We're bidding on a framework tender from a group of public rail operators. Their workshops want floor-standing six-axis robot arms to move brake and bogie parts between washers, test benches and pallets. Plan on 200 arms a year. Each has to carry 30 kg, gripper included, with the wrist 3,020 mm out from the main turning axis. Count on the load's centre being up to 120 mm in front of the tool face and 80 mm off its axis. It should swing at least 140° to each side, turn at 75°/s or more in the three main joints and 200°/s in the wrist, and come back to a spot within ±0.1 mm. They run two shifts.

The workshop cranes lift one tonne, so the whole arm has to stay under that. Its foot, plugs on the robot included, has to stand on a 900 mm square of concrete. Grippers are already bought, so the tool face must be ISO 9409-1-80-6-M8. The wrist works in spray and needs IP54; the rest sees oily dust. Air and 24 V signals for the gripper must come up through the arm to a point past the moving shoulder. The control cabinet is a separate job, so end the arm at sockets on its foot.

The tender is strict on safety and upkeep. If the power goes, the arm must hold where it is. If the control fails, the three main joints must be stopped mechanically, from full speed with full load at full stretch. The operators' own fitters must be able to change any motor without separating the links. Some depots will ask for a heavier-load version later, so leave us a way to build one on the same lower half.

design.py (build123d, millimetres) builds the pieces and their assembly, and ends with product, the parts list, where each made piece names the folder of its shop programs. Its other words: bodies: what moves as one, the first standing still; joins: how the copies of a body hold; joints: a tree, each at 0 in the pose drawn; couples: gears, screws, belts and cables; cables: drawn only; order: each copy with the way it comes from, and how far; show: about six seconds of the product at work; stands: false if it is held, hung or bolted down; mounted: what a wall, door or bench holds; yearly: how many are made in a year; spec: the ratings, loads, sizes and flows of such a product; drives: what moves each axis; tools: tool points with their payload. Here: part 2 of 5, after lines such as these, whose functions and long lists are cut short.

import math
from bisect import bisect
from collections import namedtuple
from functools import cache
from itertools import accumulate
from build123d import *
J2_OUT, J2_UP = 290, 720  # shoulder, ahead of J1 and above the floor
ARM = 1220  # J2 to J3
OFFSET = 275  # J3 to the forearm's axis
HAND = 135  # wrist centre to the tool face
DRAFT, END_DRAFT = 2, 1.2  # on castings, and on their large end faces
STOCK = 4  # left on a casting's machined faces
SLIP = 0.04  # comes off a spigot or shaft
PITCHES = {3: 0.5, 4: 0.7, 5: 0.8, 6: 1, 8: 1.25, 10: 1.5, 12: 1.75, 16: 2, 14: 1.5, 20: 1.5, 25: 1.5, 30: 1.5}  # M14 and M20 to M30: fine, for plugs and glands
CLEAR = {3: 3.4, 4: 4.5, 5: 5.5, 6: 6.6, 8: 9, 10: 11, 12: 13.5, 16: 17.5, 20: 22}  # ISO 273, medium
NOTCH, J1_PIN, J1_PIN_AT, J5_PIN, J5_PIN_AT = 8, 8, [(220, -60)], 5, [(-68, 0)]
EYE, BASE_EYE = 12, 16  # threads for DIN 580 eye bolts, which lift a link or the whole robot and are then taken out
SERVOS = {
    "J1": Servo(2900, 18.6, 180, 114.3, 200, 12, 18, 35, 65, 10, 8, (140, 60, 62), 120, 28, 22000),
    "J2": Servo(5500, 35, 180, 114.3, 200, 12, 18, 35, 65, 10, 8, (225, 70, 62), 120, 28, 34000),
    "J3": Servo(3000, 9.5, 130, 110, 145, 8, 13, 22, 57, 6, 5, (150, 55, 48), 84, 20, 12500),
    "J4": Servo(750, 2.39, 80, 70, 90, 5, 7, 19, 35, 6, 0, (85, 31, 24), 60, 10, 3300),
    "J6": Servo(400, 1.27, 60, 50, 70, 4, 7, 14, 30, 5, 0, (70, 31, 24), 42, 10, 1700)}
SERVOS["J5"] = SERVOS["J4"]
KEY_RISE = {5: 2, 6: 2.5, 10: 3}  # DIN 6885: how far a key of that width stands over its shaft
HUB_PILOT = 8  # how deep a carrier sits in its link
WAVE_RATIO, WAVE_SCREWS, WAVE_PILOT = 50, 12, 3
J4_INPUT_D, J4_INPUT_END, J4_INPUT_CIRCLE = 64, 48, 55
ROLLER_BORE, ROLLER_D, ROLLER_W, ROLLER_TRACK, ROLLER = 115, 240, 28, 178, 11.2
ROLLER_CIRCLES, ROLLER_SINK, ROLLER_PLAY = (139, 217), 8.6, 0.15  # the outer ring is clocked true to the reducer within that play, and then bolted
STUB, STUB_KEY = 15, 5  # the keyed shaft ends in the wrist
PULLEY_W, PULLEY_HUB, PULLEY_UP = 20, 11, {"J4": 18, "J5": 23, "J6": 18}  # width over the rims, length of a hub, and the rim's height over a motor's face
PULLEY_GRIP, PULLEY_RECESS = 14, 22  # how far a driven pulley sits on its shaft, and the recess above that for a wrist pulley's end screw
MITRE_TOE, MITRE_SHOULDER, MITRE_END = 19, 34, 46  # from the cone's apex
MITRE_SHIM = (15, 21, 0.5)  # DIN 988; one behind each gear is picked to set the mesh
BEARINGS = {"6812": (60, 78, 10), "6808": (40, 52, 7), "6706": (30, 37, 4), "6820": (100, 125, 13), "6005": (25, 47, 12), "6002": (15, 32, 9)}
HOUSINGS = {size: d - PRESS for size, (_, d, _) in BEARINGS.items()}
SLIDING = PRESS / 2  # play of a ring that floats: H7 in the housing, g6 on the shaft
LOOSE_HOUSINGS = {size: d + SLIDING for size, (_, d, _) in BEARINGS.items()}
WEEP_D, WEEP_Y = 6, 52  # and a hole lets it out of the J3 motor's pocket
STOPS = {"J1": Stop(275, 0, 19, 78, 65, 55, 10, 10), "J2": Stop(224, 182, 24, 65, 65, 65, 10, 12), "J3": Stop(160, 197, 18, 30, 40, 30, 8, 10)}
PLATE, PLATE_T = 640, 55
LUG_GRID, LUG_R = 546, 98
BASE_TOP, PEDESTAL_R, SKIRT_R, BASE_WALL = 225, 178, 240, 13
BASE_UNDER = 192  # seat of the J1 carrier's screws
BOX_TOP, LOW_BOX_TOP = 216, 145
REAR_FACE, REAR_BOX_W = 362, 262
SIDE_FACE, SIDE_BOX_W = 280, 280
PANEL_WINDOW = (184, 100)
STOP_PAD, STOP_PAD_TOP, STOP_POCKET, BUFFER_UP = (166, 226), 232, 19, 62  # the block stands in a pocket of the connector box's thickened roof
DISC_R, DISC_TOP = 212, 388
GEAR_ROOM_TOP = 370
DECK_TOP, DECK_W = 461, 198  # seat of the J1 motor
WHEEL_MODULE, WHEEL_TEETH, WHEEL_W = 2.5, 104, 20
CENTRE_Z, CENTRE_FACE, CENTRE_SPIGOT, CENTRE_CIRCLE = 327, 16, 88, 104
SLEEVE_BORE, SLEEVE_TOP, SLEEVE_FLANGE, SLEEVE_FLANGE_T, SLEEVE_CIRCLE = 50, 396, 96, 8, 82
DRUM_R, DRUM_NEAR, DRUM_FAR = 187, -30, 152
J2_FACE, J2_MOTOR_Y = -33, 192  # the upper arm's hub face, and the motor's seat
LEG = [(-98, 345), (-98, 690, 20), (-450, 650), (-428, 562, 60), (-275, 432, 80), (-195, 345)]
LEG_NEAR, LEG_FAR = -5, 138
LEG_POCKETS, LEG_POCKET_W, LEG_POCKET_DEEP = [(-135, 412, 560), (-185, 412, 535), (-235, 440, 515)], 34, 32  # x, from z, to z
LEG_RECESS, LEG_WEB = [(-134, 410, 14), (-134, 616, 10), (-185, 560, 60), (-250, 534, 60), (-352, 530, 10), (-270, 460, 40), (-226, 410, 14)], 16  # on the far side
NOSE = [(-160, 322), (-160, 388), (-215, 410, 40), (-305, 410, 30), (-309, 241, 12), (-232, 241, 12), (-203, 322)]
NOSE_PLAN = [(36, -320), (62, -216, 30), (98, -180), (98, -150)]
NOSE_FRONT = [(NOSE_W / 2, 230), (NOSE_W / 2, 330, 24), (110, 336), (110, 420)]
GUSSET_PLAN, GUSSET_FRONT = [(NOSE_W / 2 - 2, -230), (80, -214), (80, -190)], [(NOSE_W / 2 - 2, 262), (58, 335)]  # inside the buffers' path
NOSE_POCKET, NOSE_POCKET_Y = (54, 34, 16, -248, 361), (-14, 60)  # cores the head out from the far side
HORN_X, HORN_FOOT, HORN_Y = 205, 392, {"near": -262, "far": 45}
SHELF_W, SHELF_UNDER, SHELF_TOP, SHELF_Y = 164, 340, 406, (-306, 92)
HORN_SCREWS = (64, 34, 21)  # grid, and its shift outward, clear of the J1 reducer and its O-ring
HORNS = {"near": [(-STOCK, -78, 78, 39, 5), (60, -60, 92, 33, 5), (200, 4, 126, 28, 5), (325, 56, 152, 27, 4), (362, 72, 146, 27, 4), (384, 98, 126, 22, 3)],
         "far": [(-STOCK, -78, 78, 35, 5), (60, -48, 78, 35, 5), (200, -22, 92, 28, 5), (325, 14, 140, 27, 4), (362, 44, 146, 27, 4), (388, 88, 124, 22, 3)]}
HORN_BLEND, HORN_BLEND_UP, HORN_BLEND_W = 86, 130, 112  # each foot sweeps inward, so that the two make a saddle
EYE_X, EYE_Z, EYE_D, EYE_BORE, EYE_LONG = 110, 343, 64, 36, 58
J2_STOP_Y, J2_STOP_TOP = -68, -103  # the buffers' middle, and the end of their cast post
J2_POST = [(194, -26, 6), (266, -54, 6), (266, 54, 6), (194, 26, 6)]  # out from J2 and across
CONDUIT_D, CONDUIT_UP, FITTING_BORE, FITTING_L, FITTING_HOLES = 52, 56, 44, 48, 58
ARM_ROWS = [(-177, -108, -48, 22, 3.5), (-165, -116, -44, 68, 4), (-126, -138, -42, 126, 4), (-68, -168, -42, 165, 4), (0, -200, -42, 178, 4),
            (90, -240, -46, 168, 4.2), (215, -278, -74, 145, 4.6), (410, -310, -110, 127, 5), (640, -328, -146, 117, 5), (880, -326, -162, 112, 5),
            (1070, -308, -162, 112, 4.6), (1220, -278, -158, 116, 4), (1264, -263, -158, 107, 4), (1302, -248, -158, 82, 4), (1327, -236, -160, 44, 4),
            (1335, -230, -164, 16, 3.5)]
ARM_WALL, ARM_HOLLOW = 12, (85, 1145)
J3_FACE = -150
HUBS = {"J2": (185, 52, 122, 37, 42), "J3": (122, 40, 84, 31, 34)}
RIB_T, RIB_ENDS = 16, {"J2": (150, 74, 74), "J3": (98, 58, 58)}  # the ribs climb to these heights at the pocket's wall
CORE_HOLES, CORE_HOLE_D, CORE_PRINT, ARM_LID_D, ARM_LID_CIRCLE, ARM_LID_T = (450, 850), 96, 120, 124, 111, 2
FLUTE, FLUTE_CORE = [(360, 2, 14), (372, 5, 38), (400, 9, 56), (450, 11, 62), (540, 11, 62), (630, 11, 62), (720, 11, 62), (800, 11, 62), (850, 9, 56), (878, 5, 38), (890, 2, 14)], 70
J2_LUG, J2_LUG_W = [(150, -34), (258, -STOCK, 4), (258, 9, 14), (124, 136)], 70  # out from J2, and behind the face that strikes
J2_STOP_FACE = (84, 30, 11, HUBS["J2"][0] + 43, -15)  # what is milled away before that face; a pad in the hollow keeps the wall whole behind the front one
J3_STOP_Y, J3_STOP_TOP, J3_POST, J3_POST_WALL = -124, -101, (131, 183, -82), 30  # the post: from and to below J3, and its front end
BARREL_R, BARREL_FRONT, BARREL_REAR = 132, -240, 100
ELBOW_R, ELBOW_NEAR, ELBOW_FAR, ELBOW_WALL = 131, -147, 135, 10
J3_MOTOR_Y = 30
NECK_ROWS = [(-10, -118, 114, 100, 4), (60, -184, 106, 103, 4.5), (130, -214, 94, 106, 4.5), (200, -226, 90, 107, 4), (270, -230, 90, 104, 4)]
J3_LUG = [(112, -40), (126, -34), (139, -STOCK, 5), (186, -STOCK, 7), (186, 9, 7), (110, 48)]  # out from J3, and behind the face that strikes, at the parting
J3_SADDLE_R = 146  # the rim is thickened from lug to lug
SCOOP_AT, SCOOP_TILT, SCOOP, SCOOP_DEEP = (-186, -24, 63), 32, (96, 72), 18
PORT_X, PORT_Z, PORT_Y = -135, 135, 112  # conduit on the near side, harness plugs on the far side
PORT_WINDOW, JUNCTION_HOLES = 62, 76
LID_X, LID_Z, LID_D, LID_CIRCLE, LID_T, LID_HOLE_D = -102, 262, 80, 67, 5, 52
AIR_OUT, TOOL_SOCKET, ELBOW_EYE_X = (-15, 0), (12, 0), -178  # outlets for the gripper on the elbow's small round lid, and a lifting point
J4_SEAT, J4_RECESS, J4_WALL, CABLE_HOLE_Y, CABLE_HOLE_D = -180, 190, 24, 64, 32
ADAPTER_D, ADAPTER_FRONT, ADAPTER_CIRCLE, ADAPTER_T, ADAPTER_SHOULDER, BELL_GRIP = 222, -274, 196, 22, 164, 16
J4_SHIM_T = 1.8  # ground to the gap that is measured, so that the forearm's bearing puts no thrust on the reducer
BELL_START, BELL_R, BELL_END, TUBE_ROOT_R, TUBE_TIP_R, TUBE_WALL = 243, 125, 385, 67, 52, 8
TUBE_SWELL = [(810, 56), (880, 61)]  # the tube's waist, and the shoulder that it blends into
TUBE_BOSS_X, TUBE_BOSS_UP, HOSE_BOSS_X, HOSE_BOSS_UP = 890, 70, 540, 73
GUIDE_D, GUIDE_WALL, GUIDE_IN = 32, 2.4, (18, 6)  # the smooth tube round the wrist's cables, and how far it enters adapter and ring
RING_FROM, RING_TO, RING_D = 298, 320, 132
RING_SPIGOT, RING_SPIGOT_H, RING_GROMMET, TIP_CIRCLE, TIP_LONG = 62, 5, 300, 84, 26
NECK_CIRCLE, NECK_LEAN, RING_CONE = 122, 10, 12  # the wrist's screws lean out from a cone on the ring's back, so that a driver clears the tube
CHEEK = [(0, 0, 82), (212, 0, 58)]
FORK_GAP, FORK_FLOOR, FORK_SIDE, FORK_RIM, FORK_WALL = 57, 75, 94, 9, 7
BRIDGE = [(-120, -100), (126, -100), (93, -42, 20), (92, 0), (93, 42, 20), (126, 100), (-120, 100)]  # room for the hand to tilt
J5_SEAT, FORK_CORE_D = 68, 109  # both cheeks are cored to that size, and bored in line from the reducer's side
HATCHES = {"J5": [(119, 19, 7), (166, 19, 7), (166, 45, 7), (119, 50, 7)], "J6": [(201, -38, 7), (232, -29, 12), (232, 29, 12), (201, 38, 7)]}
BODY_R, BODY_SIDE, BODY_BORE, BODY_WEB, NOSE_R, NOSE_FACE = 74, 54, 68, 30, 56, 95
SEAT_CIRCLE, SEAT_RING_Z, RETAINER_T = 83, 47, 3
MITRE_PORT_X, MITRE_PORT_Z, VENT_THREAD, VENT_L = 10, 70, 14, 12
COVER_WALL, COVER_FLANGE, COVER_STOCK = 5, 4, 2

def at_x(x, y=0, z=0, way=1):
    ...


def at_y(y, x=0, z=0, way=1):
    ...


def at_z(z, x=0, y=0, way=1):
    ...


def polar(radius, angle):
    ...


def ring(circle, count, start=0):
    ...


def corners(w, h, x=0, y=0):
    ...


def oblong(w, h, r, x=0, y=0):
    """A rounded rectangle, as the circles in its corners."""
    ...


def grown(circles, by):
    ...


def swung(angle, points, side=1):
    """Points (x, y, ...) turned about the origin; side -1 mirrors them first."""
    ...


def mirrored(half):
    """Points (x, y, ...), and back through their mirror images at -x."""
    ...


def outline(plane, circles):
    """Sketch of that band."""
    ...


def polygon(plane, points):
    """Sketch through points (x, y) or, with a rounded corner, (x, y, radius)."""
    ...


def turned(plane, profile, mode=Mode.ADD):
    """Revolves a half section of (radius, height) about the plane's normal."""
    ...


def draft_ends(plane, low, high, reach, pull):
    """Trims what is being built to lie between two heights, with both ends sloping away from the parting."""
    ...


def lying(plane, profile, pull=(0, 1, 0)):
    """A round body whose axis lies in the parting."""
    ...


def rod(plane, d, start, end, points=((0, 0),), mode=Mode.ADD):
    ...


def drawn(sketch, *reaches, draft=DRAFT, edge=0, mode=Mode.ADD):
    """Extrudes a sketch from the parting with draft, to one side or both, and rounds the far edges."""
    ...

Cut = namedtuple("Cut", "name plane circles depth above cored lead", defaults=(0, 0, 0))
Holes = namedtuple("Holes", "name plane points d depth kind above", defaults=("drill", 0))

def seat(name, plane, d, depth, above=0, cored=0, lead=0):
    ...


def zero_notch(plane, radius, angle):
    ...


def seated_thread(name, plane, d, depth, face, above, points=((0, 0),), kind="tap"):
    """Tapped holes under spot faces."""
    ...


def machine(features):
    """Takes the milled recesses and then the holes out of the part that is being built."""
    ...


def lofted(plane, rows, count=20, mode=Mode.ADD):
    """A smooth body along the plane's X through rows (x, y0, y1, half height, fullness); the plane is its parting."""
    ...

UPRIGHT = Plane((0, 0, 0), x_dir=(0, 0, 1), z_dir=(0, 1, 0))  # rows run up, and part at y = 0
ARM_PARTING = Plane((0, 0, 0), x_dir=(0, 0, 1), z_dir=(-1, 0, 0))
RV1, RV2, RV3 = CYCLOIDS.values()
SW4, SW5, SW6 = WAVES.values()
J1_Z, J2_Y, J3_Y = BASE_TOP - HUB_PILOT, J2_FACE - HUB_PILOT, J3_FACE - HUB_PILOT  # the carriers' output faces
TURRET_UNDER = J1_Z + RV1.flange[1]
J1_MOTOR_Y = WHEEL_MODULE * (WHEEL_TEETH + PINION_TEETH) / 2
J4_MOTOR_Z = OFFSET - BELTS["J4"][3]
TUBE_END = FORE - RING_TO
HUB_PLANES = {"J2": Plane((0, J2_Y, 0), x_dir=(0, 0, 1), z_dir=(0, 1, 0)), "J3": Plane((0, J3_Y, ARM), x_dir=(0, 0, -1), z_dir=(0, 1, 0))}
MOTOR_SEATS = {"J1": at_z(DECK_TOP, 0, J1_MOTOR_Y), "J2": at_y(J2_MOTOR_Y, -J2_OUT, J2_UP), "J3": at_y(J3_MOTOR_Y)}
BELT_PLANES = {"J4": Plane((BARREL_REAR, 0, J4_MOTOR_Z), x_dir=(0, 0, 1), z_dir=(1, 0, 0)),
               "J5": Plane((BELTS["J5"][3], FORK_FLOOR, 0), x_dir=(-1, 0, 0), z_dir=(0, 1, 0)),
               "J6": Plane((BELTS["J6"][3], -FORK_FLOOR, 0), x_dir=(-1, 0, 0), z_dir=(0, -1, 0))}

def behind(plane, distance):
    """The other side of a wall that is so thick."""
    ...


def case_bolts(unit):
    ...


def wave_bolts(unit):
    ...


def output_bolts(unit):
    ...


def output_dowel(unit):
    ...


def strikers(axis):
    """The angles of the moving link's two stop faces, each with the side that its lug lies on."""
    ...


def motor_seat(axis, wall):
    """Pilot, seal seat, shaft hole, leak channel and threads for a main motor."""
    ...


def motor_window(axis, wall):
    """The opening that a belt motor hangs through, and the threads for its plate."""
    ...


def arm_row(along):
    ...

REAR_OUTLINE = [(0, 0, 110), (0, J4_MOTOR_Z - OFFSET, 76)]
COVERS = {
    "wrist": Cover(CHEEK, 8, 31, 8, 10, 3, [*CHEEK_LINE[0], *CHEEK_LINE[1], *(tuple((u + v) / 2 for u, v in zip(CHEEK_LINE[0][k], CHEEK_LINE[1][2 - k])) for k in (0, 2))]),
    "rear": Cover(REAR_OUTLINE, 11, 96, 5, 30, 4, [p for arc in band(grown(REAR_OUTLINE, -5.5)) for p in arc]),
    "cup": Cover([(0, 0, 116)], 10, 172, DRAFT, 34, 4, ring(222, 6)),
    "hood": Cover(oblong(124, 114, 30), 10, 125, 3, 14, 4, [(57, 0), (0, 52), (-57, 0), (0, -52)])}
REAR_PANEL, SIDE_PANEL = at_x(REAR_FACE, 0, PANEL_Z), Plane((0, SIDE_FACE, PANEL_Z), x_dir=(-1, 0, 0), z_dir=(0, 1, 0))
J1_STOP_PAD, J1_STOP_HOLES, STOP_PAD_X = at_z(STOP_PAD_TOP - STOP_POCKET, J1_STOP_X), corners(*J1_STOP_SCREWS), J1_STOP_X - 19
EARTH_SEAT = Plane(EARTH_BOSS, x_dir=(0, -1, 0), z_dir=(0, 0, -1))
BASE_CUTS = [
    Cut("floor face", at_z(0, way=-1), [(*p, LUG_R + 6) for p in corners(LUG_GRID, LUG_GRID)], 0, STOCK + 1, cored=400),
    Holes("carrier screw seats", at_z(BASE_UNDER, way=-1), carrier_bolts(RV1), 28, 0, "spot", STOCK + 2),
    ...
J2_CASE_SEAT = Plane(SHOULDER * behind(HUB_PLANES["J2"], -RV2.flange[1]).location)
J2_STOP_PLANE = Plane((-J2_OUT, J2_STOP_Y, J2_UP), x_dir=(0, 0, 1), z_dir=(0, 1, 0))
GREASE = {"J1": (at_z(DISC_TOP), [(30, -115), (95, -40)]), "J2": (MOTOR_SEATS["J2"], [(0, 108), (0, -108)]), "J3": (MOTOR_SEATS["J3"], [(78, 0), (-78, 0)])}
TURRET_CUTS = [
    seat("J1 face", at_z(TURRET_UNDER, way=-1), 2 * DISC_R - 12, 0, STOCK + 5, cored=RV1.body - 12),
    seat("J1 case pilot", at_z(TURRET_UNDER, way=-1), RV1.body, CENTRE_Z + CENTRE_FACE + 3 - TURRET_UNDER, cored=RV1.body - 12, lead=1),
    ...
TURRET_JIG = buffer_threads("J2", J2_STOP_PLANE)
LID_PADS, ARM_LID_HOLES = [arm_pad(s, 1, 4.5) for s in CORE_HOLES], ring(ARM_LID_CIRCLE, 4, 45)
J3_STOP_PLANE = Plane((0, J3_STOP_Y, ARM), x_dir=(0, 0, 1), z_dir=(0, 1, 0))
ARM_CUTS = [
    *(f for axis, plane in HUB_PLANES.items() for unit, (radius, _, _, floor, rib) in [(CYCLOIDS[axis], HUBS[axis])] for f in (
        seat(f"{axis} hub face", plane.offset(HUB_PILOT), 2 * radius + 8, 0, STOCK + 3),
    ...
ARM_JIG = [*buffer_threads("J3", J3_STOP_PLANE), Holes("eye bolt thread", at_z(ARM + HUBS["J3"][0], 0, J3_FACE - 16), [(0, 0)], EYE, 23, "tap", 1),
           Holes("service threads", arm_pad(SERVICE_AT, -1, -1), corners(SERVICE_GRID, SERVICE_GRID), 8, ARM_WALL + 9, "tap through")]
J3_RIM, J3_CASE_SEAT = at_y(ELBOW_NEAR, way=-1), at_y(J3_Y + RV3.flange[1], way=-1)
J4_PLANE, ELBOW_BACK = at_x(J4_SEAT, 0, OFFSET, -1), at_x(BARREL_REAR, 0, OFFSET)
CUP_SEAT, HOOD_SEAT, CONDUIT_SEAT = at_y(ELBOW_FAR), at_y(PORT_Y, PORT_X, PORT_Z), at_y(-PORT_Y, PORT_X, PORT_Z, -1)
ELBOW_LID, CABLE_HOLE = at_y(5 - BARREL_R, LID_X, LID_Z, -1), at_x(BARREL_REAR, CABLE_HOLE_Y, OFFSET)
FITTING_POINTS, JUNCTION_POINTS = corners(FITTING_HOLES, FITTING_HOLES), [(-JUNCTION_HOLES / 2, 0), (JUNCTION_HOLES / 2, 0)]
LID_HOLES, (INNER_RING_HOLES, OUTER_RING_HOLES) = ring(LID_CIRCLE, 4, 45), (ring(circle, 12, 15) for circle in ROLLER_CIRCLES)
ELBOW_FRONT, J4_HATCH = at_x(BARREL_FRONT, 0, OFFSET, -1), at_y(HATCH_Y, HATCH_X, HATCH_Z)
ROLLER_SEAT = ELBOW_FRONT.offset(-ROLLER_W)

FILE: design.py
ELBOW_CUTS = [
    seat("J3 rim", J3_RIM, 2 * ELBOW_R + 8, 0, STOCK + 1, cored=RV3.od - 8),
    seat("J3 flange recess", J3_RIM, RV3.od + 2, J3_CASE_SEAT.origin.Y - ELBOW_NEAR, cored=RV3.body - 12),
    seat("J3 case pilot", J3_CASE_SEAT, RV3.body, RV3.case[1] - RV3.flange[1] + 2, cored=RV3.body - 14, lead=1),
    Holes("J3 case threads", J3_CASE_SEAT, case_bolts(RV3), RV3.screw, 18, "tap"),
    zero_notch(J3_RIM, HUBS["J3"][0], 0),
    seat("conduit face", CONDUIT_SEAT, 108, 0, -ELBOW_NEAR - PORT_Y, cored=FITTING_BORE),
    Holes("conduit threads", CONDUIT_SEAT, FITTING_POINTS, 5, 9, "tap"),
    seat("lid face", ELBOW_LID, LID_D + 20, 0, 8, cored=LID_HOLE_D - 4),
    Holes("lid threads", ELBOW_LID, LID_HOLES, 4, 16, "tap through"),
    seat("cup face", CUP_SEAT, 250, 0, STOCK + 1, cored=180),
    Holes("cup threads", CUP_SEAT, COVERS["cup"].points, 4, 8, "tap"),
    seat("J3 motor face", MOTOR_SEATS["J3"], 180, 0, STOCK + 1, cored=36),
    *motor_seat("J3", 26),
    Holes("J3 grease ports", *GREASE["J3"], 14, 28, "tap through"),
    Cut("hood face", HOOD_SEAT, grown(COVERS["hood"].circles, 3), 0, ELBOW_FAR + STOCK + 2 - PORT_Y, cored=FITTING_BORE),  # also takes off the sprue's stub
    Cut("harness window", HOOD_SEAT, oblong(PORT_WINDOW, PORT_WINDOW, 11), 56, cored=FITTING_BORE),
    Holes("hood threads", HOOD_SEAT, COVERS["hood"].points + JUNCTION_POINTS, 4, 8, "tap"),
    seat("hatch face", J4_HATCH, ARM_LID_D + 12, 0, STOCK + 1, cored=CORE_HOLE_D - 4),
    Holes("hatch threads", J4_HATCH, ARM_LID_HOLES, 4, 10, "tap"),
    seat("front face", ELBOW_FRONT, 2 * BELL_R + 4, 0, STOCK + 3, cored=2 * BELL_R),
    seat("forearm bearing shoulder", ROLLER_SEAT, ROLLER_D - 12, 0, STOCK + 1, cored=J4_RECESS - 12),
    seat("forearm bearing seat", ELBOW_FRONT, ROLLER_D + ROLLER_PLAY, ROLLER_W, cored=ROLLER_D - 8, lead=1),
    Holes("forearm bearing threads", ROLLER_SEAT, OUTER_RING_HOLES, 8, 18, "tap"),
    seat("J4 unit seat", J4_PLANE, J4_RECESS - 12, 0, STOCK + 1, cored=SW4.body - 12),
    seat("J4 flange recess", ROLLER_SEAT, J4_RECESS, J4_SEAT - ROLLER_SEAT.origin.X, cored=J4_RECESS - 8),
    seat("J4 unit bore", J4_PLANE, SW4.body, J4_WALL + 2, cored=SW4.body - 12, lead=0.8),
    zero_notch(ELBOW_FRONT, BELL_R + 3, 0),
    Holes("J4 unit threads", J4_PLANE, wave_bolts(SW4), SW4.screw, 13, "tap"),
    Cut("rear face", ELBOW_BACK, [(0, 0, BARREL_R), (0, REAR_OUTLINE[1][1], REAR_OUTLINE[1][2] + 3.5)], 0, STOCK + 3, cored=40),
    seat("drive shaft bearing seat", ELBOW_BACK, LOOSE_HOUSINGS["6808"], BEARINGS["6808"][2] + 1, cored=40, lead=0.5),
    seat("drive shaft hole", ELBOW_BACK.offset(-BEARINGS["6808"][2] - 1), 49, 12, cored=40),
    *motor_window("J4", 16),
    seat("cable hole", CABLE_HOLE, CABLE_HOLE_D, 19, lead=1),
    Holes("rear cover threads", ELBOW_BACK, COVERS["rear"].points, 4, 8, "tap")]
ELBOW_JIG = [Holes("eye bolt thread", at_z(OFFSET + BARREL_R, ELBOW_EYE_X), [(0, 0)], EYE, 23, "tap", 1),
             Holes("weep hole", at_z(-ELBOW_R, 0, WEEP_Y, -1), [(0, 0)], WEEP_D, 2 * ELBOW_WALL + 2)]

BELL_FACE, BELL_SEAT, TUBE_FACE = at_x(-BELL_START), at_x(ADAPTER_FRONT - BELL_GRIP, way=-1), at_x(-TUBE_END, way=-1)
BELL_HOLES, TIP_HOLES = ring(ADAPTER_CIRCLE, 8, 22.5), ring(TIP_CIRCLE, 12, 15)
BELL_DOWEL, RING_DOWEL = ([(d / 2, 0)] for d in (ADAPTER_CIRCLE, TIP_CIRCLE))
TUBE_BOSS, HOSE_BOSS = at_z(TUBE_BOSS_UP, -TUBE_BOSS_X), at_z(HOSE_BOSS_UP, -HOSE_BOSS_X)
FOREARM_CUTS = [
    seat("bell face", BELL_FACE, 2 * BELL_R + 8, 0, STOCK + 2, cored=ADAPTER_D - 12),
    seat("adapter pilot", BELL_FACE, ADAPTER_D, -ADAPTER_FRONT - BELL_START, cored=160, lead=1),
    Holes("bell screws", at_x(ADAPTER_FRONT), BELL_HOLES, CLEAR[8], BELL_GRIP),
    Holes("bell dowel", at_x(ADAPTER_FRONT), BELL_DOWEL, 5, 8, "ream"),
    zero_notch(BELL_FACE, BELL_R, 0),
    seat("tip face", TUBE_FACE, 2 * TUBE_TIP_R + 10, 0, STOCK + 3, cored=50),
    seat("ring pilot", TUBE_FACE, RING_SPIGOT, RING_SPIGOT_H + 1, cored=50, lead=0.8),
    Holes("tip threads", TUBE_FACE, TIP_HOLES, 6, 17, "tap"),
    Holes("tip dowel", TUBE_FACE, RING_DOWEL, 5, 7, "ream"),
    Holes("bell screw pockets", BELL_SEAT, ring(ADAPTER_CIRCLE + 16, 8, -67.5), 34, 0, "spot", 60),
    seat("core plug face", TUBE_BOSS, 60, 0, STOCK + 1),
    seat("core plug hole", TUBE_BOSS, 30 - PITCHES[30], 26),
    Holes("core plug thread", TUBE_BOSS, [(0, 0)], 30, 26, "tap through"),
    seat("hose clip face", HOSE_BOSS, 44, 0, STOCK + 1),
    Holes("hose clip thread", HOSE_BOSS, [(0, 0)], 6, 10, "tap")]

FORK_SIDES = [at_y(s * FORK_SIDE, way=s) for s in (1, -1)]
FORK_NECK, J5_FLOOR, J6_FLOOR = at_x(RING_FROM), at_y(FORK_FLOOR), at_y(-FORK_FLOOR, way=-1)
NECK_SLOPE = math.tan(math.radians(NECK_LEAN))
NECK_HEAD = RING_TO - (NECK_CIRCLE / 2 + RING_CONE - RING_D / 2) * NECK_SLOPE
NECK_GRIP = (NECK_HEAD - RING_FROM) / math.cos(math.radians(NECK_LEAN))
NECK_SEATS = [Rot(0, 0, angle) * Pos(NECK_CIRCLE / 2, 0, NECK_HEAD) * Rot(0, NECK_LEAN, 0) for angle in range(0, 360, 30)]  # on the ring
FORK_JIG = [Holes("neck thread", Plane(at_x(0).location * at).offset(-NECK_GRIP), [(0, 0)], 5, 15.5, "tap", 1) for at in NECK_SEATS]
FORK_CUTS = [
    *(f for side in FORK_SIDES for f in (
        Cut("gasket face", side, grown(CHEEK, 5), 0, STOCK + 4),
        Cut("belt room", side, grown(CHEEK, -FORK_RIM), FORK_SIDE - FORK_FLOOR),
        Holes("cover threads", side, COVERS["wrist"].points, 3, 8, "tap"))),
    seat("J5 flange recess", J5_FLOOR, SW5.od + 1, FORK_FLOOR - J5_SEAT, cored=100),
    seat("J5 unit bore", at_y(J5_SEAT), SW5.body, J5_SEAT - FORK_GAP + 1, cored=100, lead=0.5),
    Holes("J5 unit threads", at_y(J5_SEAT), wave_bolts(SW5), SW5.screw, J5_SEAT - FORK_GAP + 1, "tap through"),
    *motor_window("J5", FORK_WALL),
    Cut("J6 plug hatch", J5_FLOOR, HATCHES["J6"], FORK_WALL + 2),
    seat("cheek bearing bore", J6_FLOOR, LOOSE_HOUSINGS["6820"], FORK_FLOOR - FORK_GAP + 1, cored=100, lead=0.5),
    Holes("J5 zero pin", J6_FLOOR, J5_PIN_AT, J5_PIN, FORK_FLOOR - FORK_GAP + 1, "ream"),
    *motor_window("J6", FORK_WALL),
    Cut("J5 plug hatch", J6_FLOOR, HATCHES["J5"], FORK_WALL + 2),
    seat("neck face", FORK_NECK, RING_D + 4, 0, STOCK + 3, cored=50),
    seat("ring pilot", FORK_NECK, RING_SPIGOT, RING_SPIGOT_H + 1, cored=50, lead=0.8),
    Holes("neck dowel", FORK_NECK, RING_DOWEL, 5, 8, "ream")]

J5_PLANE, J6_PLANE = at_y(J5_SEAT + SW5.flange, way=-1), at_x(-NOSE_FACE, way=-1)
J5_OUTPUT_Y = J5_SEAT + SW5.flange - SW5.face
BODY_NEAR, SEAT_HOLES = at_y(-BODY_SIDE, way=-1), ring(SEAT_CIRCLE, 6, 30)
BODY_FLANK = [(0, 0, BODY_R + 5), (-NOSE_FACE, 0, 24)]
MITRE_PORTS = [at_z(s * MITRE_PORT_Z, MITRE_PORT_X, way=s) for s in (1, -1)]
BODY_CUTS = [
    Cut("seat side", BODY_NEAR, BODY_FLANK, 0, STOCK + 1, cored=BODY_BORE - 12),
    seat("seat bore", BODY_NEAR, BODY_BORE, 24, cored=BODY_BORE - 12, lead=0.8),
    seat("web face", at_y(BODY_WEB, way=-1), BODY_BORE - 1, 0, STOCK + 1),
    Holes("seat threads", BODY_NEAR, SEAT_HOLES, 5, 13, "tap"),
    Holes("J5 zero pin", BODY_NEAR, J5_PIN_AT, J5_PIN, 7, "ream"),
    Cut("J5 side", at_y(BODY_SIDE), BODY_FLANK, 0, STOCK + 1),
    seat("J5 unit relief", at_y(BODY_SIDE), SW5.body + 3, BODY_SIDE - J5_OUTPUT_Y - WAVE_PILOT),
    seat("J5 output pilot", at_y(J5_OUTPUT_Y + WAVE_PILOT), SW5.out, WAVE_PILOT, lead=0.5),
    Holes("J5 output screws", at_y(J5_OUTPUT_Y), output_bolts(SW5), CLEAR[SW5.bolt], J5_OUTPUT_Y - BODY_WEB),
    Holes("J5 output dowel", at_y(J5_OUTPUT_Y), output_dowel(SW5), 5, 6, "ream"),
    seat("nose face", J6_PLANE, 2 * NOSE_R + 8, 0, STOCK + 3, cored=36),
    seat("J6 unit bore", J6_PLANE, SW6.body, SW6.depth + 1, cored=36, lead=1.5),
    seat("mitre bearing bore", J6_PLANE.offset(-SW6.depth - 1), LOOSE_HOUSINGS["6005"], 52, cored=36, lead=0.8),
    Holes("J6 unit threads", J6_PLANE, wave_bolts(SW6), SW6.screw, 12.5, "tap"),
    zero_notch(J6_PLANE, NOSE_R, 90),
    *(f for port in MITRE_PORTS for f in seated_thread("grease port", port, VENT_THREAD, 20, 25, 5, kind="tap through"))]


def horn_cuts(side):
    way = 1 if side == "near" else -1
    eye = at_y(way * EYE_LONG, EYE_X, EYE_Z, way)
    return [Cut("foot", at_z(0, way=-1), oblong(176, HORN_BLEND + 54, 12, 0, way * (46 - HORN_BLEND) / 2), 0, STOCK + 1),
            Holes("foot threads", at_z(0, way=-1), corners(*HORN_SCREWS), 12, 21, "tap"),
            seat("eye face", eye, EYE_D + 8, 0, STOCK + 1),
            seat("eye", eye, EYE_BORE, EYE_LONG + 30, lead=1)]


def cover_cuts(cover):
    return [Cut("joint face", at_z(0, way=-1), [(x, -y, r + 4) for x, y, r in cover.circles[::-1]], 0, COVER_STOCK + 1),
            Holes("screw holes", at_z(0, way=-1), [(x, -y) for x, y in cover.points], CLEAR[cover.screw], COVER_FLANGE)]


# ================================================================ castings: a skin, less the cored rooms (which run out into their prints), less the cuts
@cache
def base_skin():
    floor, deck = at_z(-STOCK), at_z(PLATE_T - 20)
    with BuildPart() as base:
        with BuildSketch(floor) as plate:
            Rectangle(PLATE, PLATE)
            with Locations(*corners(LUG_GRID, LUG_GRID)):
                Circle(LUG_R)
            fillet([v for v in plate.vertices() if abs(max(abs(v.X), abs(v.Y)) - PLATE / 2) < 0.01], 60)
        drawn(plate.sketch, PLATE_T + STOCK, edge=10)
        turned(Plane.XY, [(0, PLATE_T - 5), (SKIRT_R, PLATE_T - 5), (PEDESTAL_R + 8, 115, 60), (PEDESTAL_R, BASE_TOP + STOCK, 8), (0, BASE_TOP + STOCK)])
        fillet(base.edges(Select.NEW), 20)
        drawn(outline(floor, oblong(270, REAR_BOX_W, 16, REAR_FACE - 125)), BOX_TOP + STOCK, edge=8)  # connector box
        fillet(base.edges(Select.NEW), 6)
        drawn(outline(at_z(BOX_TOP - 2), oblong(*STOP_PAD, 8, STOP_PAD_X)), STOP_PAD_TOP + STOCK - BOX_TOP + 2)
        drawn(outline(deck, oblong(SIDE_BOX_W, 200, 16, 0, SIDE_FACE - 91)), BOX_TOP - 3 - deck.origin.Z, edge=8)  # battery box
        drawn(outline(deck, oblong(SIDE_BOX_W, 200, 16, 0, 91 - SIDE_FACE)), LOW_BOX_TOP - deck.origin.Z, edge=8)
        drawn(outline(deck, oblong(SIDE_BOX_W - 24, 340, 16)), LOW_BOX_TOP - 12 - deck.origin.Z, edge=8)
    return base.part


@cache
def base_rooms():
    below, w = at_z(-STOCK - 30), BASE_WALL
    inner, cut = PLATE / 2 - 28, 135
    with BuildPart() as room:
        drawn(polygon(below, [(x, y, 30) for a, b in ((1, 1), (-1, 1), (-1, -1), (1, -1))
                              for x, y in [(a * inner, b * cut), (a * cut, b * inner)][::a * b]]), PLATE_T - w - 2 - below.origin.Z, edge=8)
        turned(Plane.XY, [(0, 20), (SKIRT_R + 6, 20), (PEDESTAL_R + 8 - w, 110, 70), (PEDESTAL_R - w, BASE_UNDER - STOCK, 14),
                          (56, BASE_UNDER - STOCK, 5), (53, BASE_TOP + 40), (0, BASE_TOP + 40)])
        drawn(outline(at_z(16), oblong(250, REAR_BOX_W - 2 * w - 2, 8, REAR_FACE - 135)), BASE_UNDER - STOCK - 17, edge=4)
        drawn(outline(at_z(22), oblong(SIDE_BOX_W - 2 * w, 148, 8, 0, SIDE_FACE - 84)), BOX_TOP - w - 25, edge=4)
        drawn(outline(at_z(22), oblong(SIDE_BOX_W - 2 * w, 154, 8, 0, 82 - SIDE_FACE)), LOW_BOX_TOP - w - 22, edge=4)
        for panel in (REAR_PANEL, SIDE_PANEL):
            extrude(outline(panel.offset(-3), grown(oblong(*PANEL_WINDOW, 11), 1)), amount=-30, dir=panel.z_dir)
        turned(EARTH_SEAT, [(0, -10), (13, -10), (11, STOCK - 1), (0, STOCK - 1)], Mode.SUBTRACT)
    return [room.part]


def make_base():
    with BuildPart() as base:
        add(base_skin())
        add(base_rooms(), mode=Mode.SUBTRACT)
        machine(BASE_CUTS)
    return base.part


def leg_pocket(y, x, low, high):
    return outline(Plane.XZ.offset(-y), [(x, low + LEG_POCKET_W / 2, LEG_POCKET_W / 2), (x, high - LEG_POCKET_W / 2, LEG_POCKET_W / 2)])


def nose_block(plan, front):
    with BuildPart() as block:
        drawn(polygon(Plane.XZ, NOSE), 105, -105)
        for plane, half in ((Plane.YX, plan), (Plane.YZ, front)):
            extrude(polygon(plane, mirrored(half)), amount=500, both=True, mode=Mode.INTERSECT)
    return block.part


@cache
def turret_skin():
    under, parting, middle = TURRET_UNDER - STOCK - 3, J2_STOP_PLANE.offset(-J2_STOP_Y), STOPS["J2"].middle
    with BuildPart() as turret:
        drawn(polygon(Plane.XZ, LEG), -LEG_NEAR, -LEG_FAR)
        drawn(polygon(Plane.XZ.offset(-LEG_FAR), LEG_RECESS), LEG_FAR - LEG_NEAR - LEG_POCKET_DEEP - LEG_WEB, edge=5, mode=Mode.SUBTRACT)
        lying(Plane.XY, [(0, under), (DISC_R - 17, under), (DISC_R, under + 27, 12), (DISC_R, DISC_TOP + 7, 20), (0, DISC_TOP + 7)])
        turned(at_y(0, -J2_OUT, J2_UP), [(0, DRUM_NEAR - STOCK), (DRUM_R - 1, DRUM_NEAR - STOCK), (DRUM_R, 0), (DRUM_R - 5, DRUM_FAR, 28),
                                         (134, DRUM_FAR + 10, 10), (130, J2_MOTOR_Y + STOCK), (0, J2_MOTOR_Y + STOCK)])
        drawn(outline(Plane.XZ, oblong(SHELF_W, SHELF_TOP - SHELF_UNDER, 20, HORN_X, (SHELF_TOP + SHELF_UNDER) / 2)), -SHELF_Y[0], -SHELF_Y[1], edge=6)
        add([nose_block(NOSE_PLAN, NOSE_FRONT), nose_block(GUSSET_PLAN, GUSSET_FRONT)])
        drawn(polygon(parting, swung(middle, J2_POST)), J2_STOP_TOP, 30)
        drawn(polygon(parting, swung(middle, corners(30, 48, DRUM_R))), DRUM_NEAR + 2)  # ties that post to the drum
        drawn(outline(Plane.XZ, oblong(DECK_W + 18, 144, 16, -5, DECK_TOP - 61)), -J1_MOTOR_Y - DECK_W / 2 + 2, edge=5)
    return turret.part


@cache
def turret_rooms():
    bore, recess, case = RV2.body / 2 - STOCK, RV2.od / 2 - 3, J2_CASE_SEAT.origin.Y - STOCK
    with BuildPart() as gears:
        turned(Plane.XY, [(0, TURRET_UNDER - 85), (RV1.body / 2 - STOCK, TURRET_UNDER - 50), (RV1.body / 2 - STOCK, GEAR_ROOM_TOP, 5), (29, GEAR_ROOM_TOP),
                          (29, DECK_TOP + 50), (0, DECK_TOP + 53)])
        turned(at_z(0, 0, J1_MOTOR_Y), [(0, CENTRE_Z + 3), (29, CENTRE_Z + 3, 4), (29, GEAR_ROOM_TOP - 14, 5), (80, GEAR_ROOM_TOP - 14, 10), (80, DECK_TOP - 32, 10),
                                        (29, DECK_TOP - 32, 5), (29, DECK_TOP + 50), (0, DECK_TOP + 53)])
    with BuildPart() as notch:  # frees the cable way in front of the motor's deck
        drawn(outline(Plane.XZ, oblong(DECK_W + 12, 90, 8, 9, DISC_TOP + 56)), DECK_W / 2 - J1_MOTOR_Y - 4, edge=4)
    with BuildPart() as drum:
        turned(at_y(0, -J2_OUT, J2_UP), [(0, DRUM_NEAR - 60), (recess - 2, DRUM_NEAR - 60), (recess, DRUM_NEAR - STOCK), (recess - 2, case), (bore, case),
                                         (bore, case + 58), (DRUM_R - 26, case + 72, 10), (DRUM_R - 26, DRUM_FAR - 18, 14), (108, DRUM_FAR - 12, 20), (70, J2_MOTOR_Y - 32, 20), (29, J2_MOTOR_Y - 32, 5), (29, J2_MOTOR_Y + STOCK),
                                         (27, J2_MOTOR_Y + 50), (0, J2_MOTOR_Y + 50)])
    pockets = []
    for pocket in LEG_POCKETS:
        with BuildPart() as core:
            drawn(leg_pocket(LEG_NEAR, *pocket), -LEG_POCKET_DEEP, 40, edge=6)
        pockets.append(core.part)
    with BuildPart() as nose:
        floor, mouth = NOSE_POCKET_Y
        drawn(outline(Plane.XZ.offset(-mouth), oblong(*NOSE_POCKET)), mouth - floor, -40, edge=8)
    return [gears.part + notch.part, drum.part, *pockets, nose.part]


def make_turret():
    with BuildPart() as turret:
        add(turret_skin())
        add(turret_rooms(), mode=Mode.SUBTRACT)
        machine(TURRET_CUTS + TURRET_JIG)
    return turret.part


@cache
def horn_skin(side):
    inward = 1 if side == "near" else -1
    sweep = [(0, -STOCK), (HORN_BLEND + 1, -STOCK), (HORN_BLEND + 1, 14), (36, 22, 50), (20, HORN_BLEND_UP), (0, HORN_BLEND_UP)]
    face = [(-0.45 * HORN_BLEND_W, -10), (0.55 * HORN_BLEND_W, -10), (0.6 * HORN_BLEND_W, HORN_BLEND_UP + 5), (0, HORN_BLEND_UP + 5)]
    with BuildPart() as blend:
        drawn(polygon(Plane.XZ, face), -inward * HORN_BLEND, edge=6)
        extrude(polygon(Plane.YZ, [(inward * y, *rest) for y, *rest in sweep]), amount=HORN_BLEND_W, both=True, mode=Mode.INTERSECT)
    with BuildPart() as horn:
        lofted(UPRIGHT, HORNS[side])
        add(blend.part)
        draft_ends(Plane.XY, 0.5 - STOCK, HORNS[side][-1][0] - 0.5, 200, (0, 1, 0))
        turned(at_y(0, EYE_X, EYE_Z, inward), [(0, -10), (EYE_D / 2 - 3, -10), (EYE_D / 2 + 2, 0), (EYE_D / 2, EYE_LONG + STOCK), (0, EYE_LONG + STOCK)])
    return horn.part


def horn(side):
    """A trunnion bracket at the back of the turret."""
    with BuildPart() as part:
        add(horn_skin(side))
        machine(horn_cuts(side))
    return part.part


def make_near_horn():
    return horn("near")


def make_far_horn():
    return horn("far")


@cache
def upper_arm_skin():
    with BuildPart() as arm:
        lofted(ARM_PARTING, ARM_ROWS, 40)
        for axis, (radius, boss, *_) in HUBS.items():
            lying(behind(HUB_PLANES[axis], -HUB_PILOT), [(0, -STOCK - 2), (radius, -STOCK - 2), (radius, boss, 22), (0.75 * radius, boss + 26), (0, boss + 26)], (1, 0, 0))
        hub = HUB_PLANES["J2"].offset(HUB_PILOT)
        for angle, side in strikers("J2"):
            with BuildPart(mode=Mode.PRIVATE) as lug:
                extrude(polygon(hub, swung(angle, J2_LUG, side)), amount=-J2_LUG_W, dir=hub.z_dir)
                draft_ends(hub, -J2_LUG_W, 0, 300, (1, 0, 0))
            add(lug.part)
        near, far, front = J3_POST
        drawn(polygon(Plane.YZ, [(J3_FACE - 30, ARM - near), (J3_STOP_TOP, ARM - near, 5), (J3_STOP_TOP, ARM - far, 5), (J3_FACE - 30, ARM - far - 8)]), 4, front)
    return arm.part


def flute_rows(wall=0):
    return [(s, floor - FLUTE_CORE, floor + wall, half + wall, 2) for s, depth, half in FLUTE for floor in [arm_row(s)[1] + depth]]

@cache
def upper_arm_rooms():
    rooms, (start, end), w = [], ARM_HOLLOW, ARM_WALL
    with BuildPart() as hollow:
        rows = [arm_row(start + (end - start) * k / 10) for k in range(11)]
        lofted(ARM_PARTING, [(s, outer + w, inner - w, half - w, power) for s, outer, inner, half, power in rows])
        for axis, (_, _, radius, *_) in HUBS.items():
            rod(HUB_PLANES[axis], 2 * (radius + w + 9), -300, 0, mode=Mode.SUBTRACT)
        lofted(ARM_PARTING, flute_rows(w - 1), 30, Mode.SUBTRACT)
        rod(J3_STOP_PLANE.offset(J3_FACE - J3_STOP_Y), 130, -J3_POST_WALL - w, 0, [polar(STOPS["J3"].radius, STOPS["J3"].middle)], Mode.SUBTRACT)
        hub, (angle, side) = HUB_PLANES["J2"].offset(HUB_PILOT), strikers("J2")[0]
        extrude(outline(hub, swung(angle, grown(oblong(*J2_STOP_FACE), w), side)), amount=-J2_LUG_W - w, dir=hub.z_dir, mode=Mode.SUBTRACT)
        for pad in LID_PADS:
            turned(pad, [(0, -30), (CORE_HOLE_D / 2, -30), (CORE_HOLE_D / 2, CORE_PRINT), (0, CORE_PRINT + 3)])
    with BuildPart() as flute:
        lofted(ARM_PARTING, flute_rows(), 30)
    for axis, (_, _, radius, floor, rib) in HUBS.items():
        face, mouth = behind(HUB_PLANES[axis], -HUB_PILOT), 2.2 * radius
        ribs = []
        for angle, end in zip((0, 120, 240), RIB_ENDS[axis]):
            spoke = Plane(face.location * Pos(0, 0, floor) * Rot(0, 0, angle))
            with BuildPart() as web:
                drawn(polygon(spoke, corners(radius + 16, RIB_T, radius / 2 + 14)), end + 1, draft=1)
                side = [(0, 0), (radius + 30, 0), (radius + 30, end), (radius, end), (0.3 * radius, rib, 20), (0, rib)]
                extrude(polygon(Plane(spoke.location * Rot(90, 0, 0)), side), amount=RIB_T, both=True, mode=Mode.INTERSECT)
            ribs.append(web.part)
        with BuildPart() as pocket:
            turned(face, [(0, floor + 3), (radius, floor + 3, 7), (radius + 11, mouth), (0, mouth + radius / 4)])
            add(ribs, mode=Mode.SUBTRACT)
            turned(face, [(0, floor), (0.24 * radius, floor), (0.21 * radius, floor + rib + 6, 4), (0, floor + rib + 6)], Mode.SUBTRACT)
        rooms.append(pocket.part)
    return [hollow.part, flute.part, *rooms]


def make_upper_arm():
    with BuildPart() as arm:
        add(upper_arm_skin())
        add(upper_arm_rooms(), mode=Mode.SUBTRACT)
        machine(ARM_CUTS + ARM_JIG)
    return arm.part


@cache
def elbow_housing_skin():
    front, rear = BARREL_FRONT - STOCK - 2, BARREL_REAR + STOCK + 2
    with BuildPart() as elbow:
        lying(at_x(0, 0, OFFSET), [(0, front), (BELL_R + 1, front), (BARREL_R, -170, 200), (BARREL_R - 2, 10, 200), (116, rear), (0, rear)])
        lofted(UPRIGHT, NECK_ROWS, 12)
        fillet(elbow.edges(Select.NEW), 12)
        turned(at_y(0), [(0, ELBOW_NEAR - STOCK), (ELBOW_R - 3, ELBOW_NEAR - STOCK), (ELBOW_R, 0), (118, ELBOW_FAR + STOCK), (0, ELBOW_FAR + STOCK)])
        fillet(elbow.edges(Select.NEW), 10)
        lying(at_x(0, 0, J4_MOTOR_Z), [(0, 50), (REAR_OUTLINE[1][2] + 6, 50), (REAR_OUTLINE[1][2] + 2, rear - 1), (0, rear - 1)])
        drawn(outline(at_y(0, PORT_X, PORT_Z), grown(COVERS["hood"].circles, 5)), PORT_Y + STOCK)
        turned(at_y(0, PORT_X, PORT_Z, -1), [(0, 20), (55, 20), (51, PORT_Y + STOCK), (0, PORT_Y + STOCK)])
        fillet(elbow.edges(Select.NEW), 6)
        turned(ELBOW_LID, [(0, -30), (LID_D / 2 + 14, -30), (LID_D / 2 + 3, 7), (0, 7)])
        turned(J4_HATCH, [(0, -50), (ARM_LID_D / 2 + 6, -50), (ARM_LID_D / 2 + 2, STOCK), (0, STOCK)])
        for angle, side in strikers("J3"):
            drawn(polygon(UPRIGHT, swung(angle, J3_LUG, side)), ELBOW_NEAR + 1, 20)
        with BuildSketch(UPRIGHT) as saddle:
            Circle(J3_SADDLE_R)
            ends = [polar(4 * J3_SADDLE_R, angle + 10 * side) for angle, side in strikers("J3")]
            Polygon((0, 0), *ends, align=None, mode=Mode.INTERSECT)
        drawn(saddle.sketch, ELBOW_NEAR + 1)
    return elbow.part


@cache
def elbow_housing_rooms():
    w, bore, recess, case = ELBOW_WALL, RV3.body / 2 - STOCK, RV3.od / 2 - 3, J3_CASE_SEAT.origin.Y - STOCK
    front, back, mouth, step = J4_SEAT + J4_WALL, BARREL_REAR - 16, ROLLER_D / 2 - STOCK, ROLLER_SEAT.origin.X - STOCK
    with BuildPart() as room:
        turned(at_x(0, 0, OFFSET), [(0, BARREL_FRONT - 75), (mouth, BARREL_FRONT - 60), (mouth, step), (J4_RECESS / 2 - STOCK, step), (J4_RECESS / 2 - STOCK, J4_SEAT - STOCK),
                                    (SW4.body / 2 - STOCK, J4_SEAT - STOCK), (SW4.body / 2 - STOCK, front), (BARREL_R - w, front, 10),
                                    (BARREL_R - w - 2, 10, 190), (108, back, 10), (21, back), (21, BARREL_REAR + 50), (0, BARREL_REAR + 52)])
        lofted(UPRIGHT, [(z, front + 2, rear, half, 4) for z, rear, half in ((132, 82, 95), (170, 81, 96), (210, 80, 96), (262, 80, 93))], 8)
        extrude(outline(at_x(0, 0, J4_MOTOR_Z), oblong(116, 92, 12)), amount=back - 0.5)
        turned(at_x(0, 0, J4_MOTOR_Z), [(0, 40), (34, 40), (34, BARREL_REAR + 50), (0, BARREL_REAR + 53)])
        turned(at_y(0, PORT_X, PORT_Z), [(0, -PORT_Y - 45), (FITTING_BORE / 2, -PORT_Y - 45), (FITTING_BORE / 2 + 2, -70), (50, -60, 10), (50, PORT_Y - 18, 10),
                                         (FITTING_BORE / 2 + 4, PORT_Y - 18), (FITTING_BORE / 2 + 1, PORT_Y + 45), (0, PORT_Y + 45)])
        turned(ELBOW_LID, [(0, -40), (LID_HOLE_D / 2 + 1, -40), (LID_HOLE_D / 2 - 2, 45), (0, 45)])
        turned(J4_HATCH, [(0, -60), (CORE_HOLE_D / 2 + 2, -60), (CORE_HOLE_D / 2 - 1.5, 45), (0, 45)])
        turned(at_y(0), [(0, ELBOW_NEAR - 50), (recess - 2, ELBOW_NEAR - 50), (recess, ELBOW_NEAR - STOCK), (recess - 2, case), (bore, case), (bore - 1, case + 38),
                         (ELBOW_R - w - 5, case + 52, 8), (ELBOW_R - w - 3, J3_MOTOR_Y - 24, 10), (19, J3_MOTOR_Y - 24), (19, J3_MOTOR_Y + STOCK),
                         (ELBOW_R - w - 5, J3_MOTOR_Y + STOCK, 10), (ELBOW_R - w - 11, ELBOW_FAR - 24, 8), (98, ELBOW_FAR - 14), (95, ELBOW_FAR + 50), (0, ELBOW_FAR + 50)])
        extrude(outline(at_z(70), oblong(120, 48, 12, 8, 62)), amount=85)  # cable way from the J3 motor
    with BuildPart() as scoop:
        mouth = Plane(Pos(SCOOP_AT) * Rot(0, -90 - SCOOP_TILT, 0))
        drawn(outline(mouth.offset(3), oblong(*SCOOP, 34)), -SCOOP_DEEP - 3, draft=20, edge=12)
        drawn(outline(mouth.offset(3), oblong(*SCOOP, 34)), 40)
    return [room.part, scoop.part]


def make_elbow_housing():
    with BuildPart() as elbow:
        add(elbow_housing_skin())
        add(elbow_housing_rooms(), mode=Mode.SUBTRACT)
        machine(ELBOW_CUTS + ELBOW_JIG)
    return elbow.part


@cache
def forearm_skin():
    with BuildPart() as tube:
        lying(at_x(0, way=-1), [(0, BELL_START - STOCK - 2), (BELL_R, BELL_START - STOCK - 2), (BELL_R - 2, BELL_START + 45, 40), (TUBE_ROOT_R, BELL_END, 180),
                                *((r, x, 300) for x, r in TUBE_SWELL), (TUBE_TIP_R, TUBE_END + STOCK), (0, TUBE_END + STOCK)])
        for boss, r in ((TUBE_BOSS, 24), (HOSE_BOSS, 13)):
            turned(boss, [(0, -30), (r + 10, -30), (r, STOCK - 1), (0, STOCK)])
            fillet(tube.edges(Select.NEW), r / 2)
    return tube.part


@cache
def forearm_rooms():
    mouth, tip = ADAPTER_D / 2 - STOCK, RING_SPIGOT / 2 - STOCK
    with BuildPart() as room:
        turned(at_x(0, way=-1), [(0, BELL_START - 85), (mouth, BELL_START - 60), (mouth, -ADAPTER_FRONT - STOCK), (82, -ADAPTER_FRONT - STOCK), (82, BELL_START + 92, 30),
                                 (TUBE_ROOT_R - TUBE_WALL, BELL_END - 3, 120), *((r - TUBE_WALL, x, 300) for x, r in TUBE_SWELL),
                                 (TUBE_TIP_R - TUBE_WALL, TUBE_END - 2 * TIP_LONG, 20), (tip, TUBE_END - TIP_LONG, 10), (tip, TUBE_END + 60), (0, TUBE_END + 63)])
        turned(TUBE_BOSS, [(0, -40), (12, -40), (12, 40), (0, 41)])
    return [room.part]


def make_forearm():
    with BuildPart() as tube:
        add(forearm_skin())
        add(forearm_rooms(), mode=Mode.SUBTRACT)
        machine(FOREARM_CUTS)
    return tube.part


@cache
def wrist_fork_skin():
    side, lean = FORK_SIDE + STOCK + 2, 100 * math.tan(math.radians(END_DRAFT))
    with BuildPart() as gap:
        extrude(polygon(Plane.XZ, BRIDGE), amount=FORK_SIDE, both=True)
        extrude(polygon(Plane.YZ, [(s * (FORK_GAP + lean * abs(k)), 100 * k * s) for s in (1, -1) for k in (-1, 0, 1)]), amount=200, both=True, mode=Mode.INTERSECT)
    with BuildPart() as fork:
        extrude(outline(Plane.XZ, CHEEK), amount=side + 1, both=True)
        extrude(polygon(Plane.YZ, [(s * (side - lean * abs(k)), 100 * k * s) for s in (1, -1) for k in (-1, 0, 1)]), amount=400, both=True, mode=Mode.INTERSECT)
        lying(at_x(0), [(0, CHEEK[1][0]), (52, CHEEK[1][0]), (53, RING_FROM - 32, 30), (RING_D / 2 - 1, RING_FROM - 10, 6), (RING_D / 2 - 1, RING_FROM + STOCK), (0, RING_FROM + STOCK)], (0, 0, 1))
        add(gap.part, mode=Mode.SUBTRACT)
    return fork.part


@cache
def wrist_fork_rooms():
    with BuildPart() as room:
        extrude(polygon(Plane.XZ, [(99, -42, 6), (109, -61, 6), (216, -50, 30), (258, -33, 20), (258, 33, 20), (216, 50, 30), (109, 61, 6), (99, 42, 6)]),
                amount=FORK_FLOOR - FORK_WALL, both=True)
        turned(at_x(0), [(0, 240), (44, 240), (44, 262), (27, RING_FROM - 20, 8), (27, RING_FROM + 50), (0, RING_FROM + 52)])
        for side in FORK_SIDES:
            extrude(outline(side.offset(FORK_FLOOR - FORK_SIDE + 3), grown(CHEEK, -FORK_RIM - 3)), amount=50, dir=side.z_dir)
        rod(at_y(0), FORK_CORE_D, -FORK_SIDE, FORK_SIDE)
        for axis in ("J5", "J6"):
            rod(BELT_PLANES[axis], SERVOS[axis].frame - 10, -20, 20)
    return [room.part]


def make_wrist_fork():
    with BuildPart() as fork:
        add(wrist_fork_skin())
        add(wrist_fork_rooms(), mode=Mode.SUBTRACT)
        machine(FORK_CUTS + FORK_JIG)
    return fork.part


@cache
def wrist_body_skin():
    side = BODY_SIDE + STOCK - 1
    with BuildPart() as body:
        turned(at_y(0), [(0, -side), (BODY_R - 2, -side, 8), (BODY_R, 0), (BODY_R - 2, side, 8), (0, side)])
        lying(at_x(0, way=-1), [(0, 20), (NOSE_R - 3, 20), (NOSE_R - 3, BODY_R - 2), (NOSE_R, BODY_R + 7), (NOSE_R, NOSE_FACE + STOCK), (0, NOSE_FACE + STOCK)])
        fillet(body.edges(Select.NEW), 3)
    return body.part


@cache
def wrist_body_rooms():
    bore, mouth, floor = BODY_BORE / 2 - STOCK, SW6.body / 2 - STOCK, NOSE_FACE - SW6.depth + 2
    with BuildPart() as room:
        turned(at_y(0), [(0, -BODY_SIDE - 45), (bore - 2, -BODY_SIDE - 45), (bore, -32), (BODY_BORE / 2 + 1, -32), (BODY_BORE / 2 + 1, BODY_WEB - STOCK), (0, BODY_WEB - STOCK)])
        extrude(outline(at_y(-30), [(18, -28, 30), (34, 0, 30), (18, 28, 30)]), amount=BODY_WEB - STOCK + 30, dir=(0, 1, 0))
        turned(at_x(0, way=-1), [(0, 0), (20, 0), (20, floor), (mouth, floor, 4), (mouth, NOSE_FACE + 45), (0, NOSE_FACE + 54)])
    return [room.part]


def make_wrist_body():
    with BuildPart() as body:
        add(wrist_body_skin())
        add(wrist_body_rooms(), mode=Mode.SUBTRACT)
        machine(BODY_CUTS)
    return body.part


def cover_skin(cover):
    with BuildPart() as shell:
        drawn(outline(at_z(-COVER_STOCK), cover.circles), COVER_FLANGE + COVER_STOCK)
        drawn(outline(Plane.XY, grown(cover.circles, -cover.rim)), cover.height, draft=cover.draft, edge=cover.edge)
    return shell.part


def cover_room(cover):
    mouth = outline(at_z(-COVER_STOCK), grown(cover.circles, -cover.rim - COVER_WALL))
    with BuildPart() as room:
        drawn(mouth, cover.height - COVER_WALL + COVER_STOCK, draft=cover.draft, edge=cover.edge - COVER_WALL)
        drawn(mouth, -40)
    return room.part


def cast_cover(name):
    with BuildPart() as shell:
        add(cover_skin(COVERS[name]))
        add(cover_room(COVERS[name]), mode=Mode.SUBTRACT)
        machine(cover_cuts(COVERS[name]))
    return shell.part


def make_wrist_cover():
    return cast_cover("wrist")


def make_rear_cover():
    return cast_cover("rear")


def make_motor_cup():
    return cast_cover("cup")


def make_harness_hood():
    return cast_cover("hood")


# ================================================================ turned pieces, about z
# outside, inside: (diameter, where it ends) from start upward, with the width and height of a cone if it ends in one (a negative height: it starts with it); grooves: (diameter, from, to).
Lathe = namedtuple("Lathe", "start outside inside cuts grooves", defaults=((), ()))
Teeth = namedtuple("Teeth", "module count start end")
EDGE, BACKLASH = 0.5, 0.06  # chamfer of turned corners; play of a gear, in modules


def stepped(start, steps, side):
    """The half section of a stepped shaft (side 1) or bore (-1), with its proud corners chamfered."""
    points = []
    for k, (d, end, *cone) in enumerate(steps):
        r, edge = d / 2, (EDGE, EDGE)
        (lead, long), (wide, high) = ((cone[0], -cone[1]), edge) if cone and cone[1] < 0 else (edge, cone or edge)
        ramp = 2 * EDGE * (abs(d - steps[k - 1][0]) < 3 * EDGE)  # leads a ring on to its journal
        points += [(r - side * lead, start), (r, start + long)] if k == 0 or side * (d - steps[k - 1][0]) > 3 * EDGE else [(r, start + ramp)]
        points += [(r, end - high), (r - side * wide, end)] if k == len(steps) - 1 or side * (d - steps[k + 1][0]) > 3 * EDGE else [(r, end)]
        start = end
    return points


def tip_d(teeth):
    return teeth.module * (teeth.count + 2)


def half_tooth(module, count, radius):
    """Half the angle, in degrees, that a 20 degree involute tooth takes at that radius."""
    pitch, involute = module * count / 2, lambda a: math.tan(a) - a
    base = pitch * math.cos(math.radians(20))
    return math.degrees((math.pi / 2 - BACKLASH) * module / 2 / pitch + involute(math.radians(20)) - involute(math.acos(min(base / radius, 1))))


def gear(plane, module, count, turn=0):
    """Sketch of a spur gear with a tooth at that angle."""
    pitch = module * count / 2
    root, tip = pitch - 1.25 * module, pitch + module
    foot = max(root, pitch * math.cos(math.radians(20)))
    with BuildSketch(plane) as sketch:
        edges = []
        for k in range(count):
            at = lambda r, side, k=k: polar(r, turn + 360 * k / count + side * half_tooth(module, count, r))
            for side in (-1, 1):
                edges.append(Edge.make_three_point_arc(at(foot, side), at(pitch, side), at(tip, side)))
                if foot > root:
                    edges.append(Edge.make_line(at(root, side), at(foot, side)))
            edges += [Edge.make_line(at(tip, -1), at(tip, 1)), Edge.make_line(at(root, 1), at(root, -1, k + 1))]
        add(Face(Wire(edges)))
    return sketch.sketch


def key_bar(plane, shaft, key, start, end, play=0, mode=Mode.ADD, rise=0):
    """A key on the shaft's +x side or, with play, its way in a hub."""
    top = shaft / 2 + (rise or KEY_RISE[key]) + 10 * play
    extrude(polygon(plane.offset(start), corners(top, key + play, top / 2)), amount=end - start, dir=plane.z_dir, mode=mode)


def key_outline(length):
    return [(0, s * (length - STUB_KEY) / 2, STUB_KEY / 2) for s in (-1, 1)]


def stub_key_seat(z):
    return Cut("key seat", at_x(STUB / 2, 0, z), key_outline(KEY_L), STUB_KEY - KEY_RISE[STUB_KEY], 0.5)


def lathe_work(piece, teeth=None):
    end = piece.outside[-1][1]
    bore = stepped(piece.start, piece.inside, -1) if piece.inside else [(0, piece.start), (0, end)]
    turned(Plane.XY, stepped(piece.start, piece.outside, 1) + bore[::-1])
    for d, low, high in piece.grooves:
        turned(Plane.XY, [(d / 2, low), (d, low), (d, high), (d / 2, high)], Mode.SUBTRACT)
    machine(piece.cuts)
    if teeth:
        with BuildSketch(at_z(teeth.start)) as gaps:
            Circle(tip_d(teeth) / 2 + 1)
            add(gear(Plane.XY, teeth.module, teeth.count), mode=Mode.SUBTRACT)
        extrude(gaps.sketch, amount=teeth.end - teeth.start, dir=(0, 0, 1), mode=Mode.SUBTRACT)


WHEEL_Z = CENTRE_Z + CENTRE_FACE
CENTRE_TOP = WHEEL_Z + WHEEL_W
SLEEVE_D, CENTRE_BORE, CENTRE_BEARING_W = BEARINGS["6812"][0] - SLIDING, HOUSINGS["6812"], BEARINGS["6812"][2]
SLEEVE_HOLES, WHEEL_HOLES, INPUT_HOLES = ring(SLEEVE_CIRCLE, 4, 45), ring(CENTRE_CIRCLE, 8), ring(J4_INPUT_CIRCLE, 6)
SLEEVE_RING_Z = J1_Z + 10
CENTRE_TEETH, WHEEL_GEAR = Teeth(RV1.module, RV1.sun, CENTRE_Z, WHEEL_Z), Teeth(WHEEL_MODULE, WHEEL_TEETH, WHEEL_Z, CENTRE_TOP)
PULLEY_Y, INPUT_X = FORK_FLOOR + PULLEY_UP["J6"], J4_SEAT + J4_INPUT_END
KEY_L, STUB_SHORT, WHEEL_SINK, RING_SINK, FLANGE_SINK, ADAPTER_SINK = 10, 0.3, 7, 7, 5, 40
CROSS_KEYS, MITRE_SEAT = [MITRE_TOE + 12, PULLEY_Y + PULLEY_GRIP / 2], MITRE_END + MITRE_SHIM[2]
J4_PULLEY_X, PULLEY_SEAT = BARREL_REAR + PULLEY_UP["J4"], BEARINGS["6808"][0] - SLIP / 2
FLANGE_FACE, SHAFT_END, LOW_KEY_SEAT = HAND - NOSE_FACE, J4_PULLEY_X + PULLEY_GRIP, at_x(PULLEY_SEAT / 2, 0, J4_PULLEY_X - 2)
ADAPTER_FOOT, ADAPTER_STEP, ADAPTER_TOP = SW4.face + J4_SHIM_T, J4_SEAT - BARREL_FRONT, J4_SEAT - ADAPTER_FRONT
GUIDE_FROM, GUIDE_TO, GUIDE_SEAT = RING_SPIGOT_H - GUIDE_IN[1] - TUBE_END, ADAPTER_FRONT + GUIDE_IN[0], GUIDE_D + 0.3
RING_FRONT, FLANGE_BACK = at_z(RING_FROM, way=-1), at_z(SW6.face - WAVE_PILOT, way=-1)
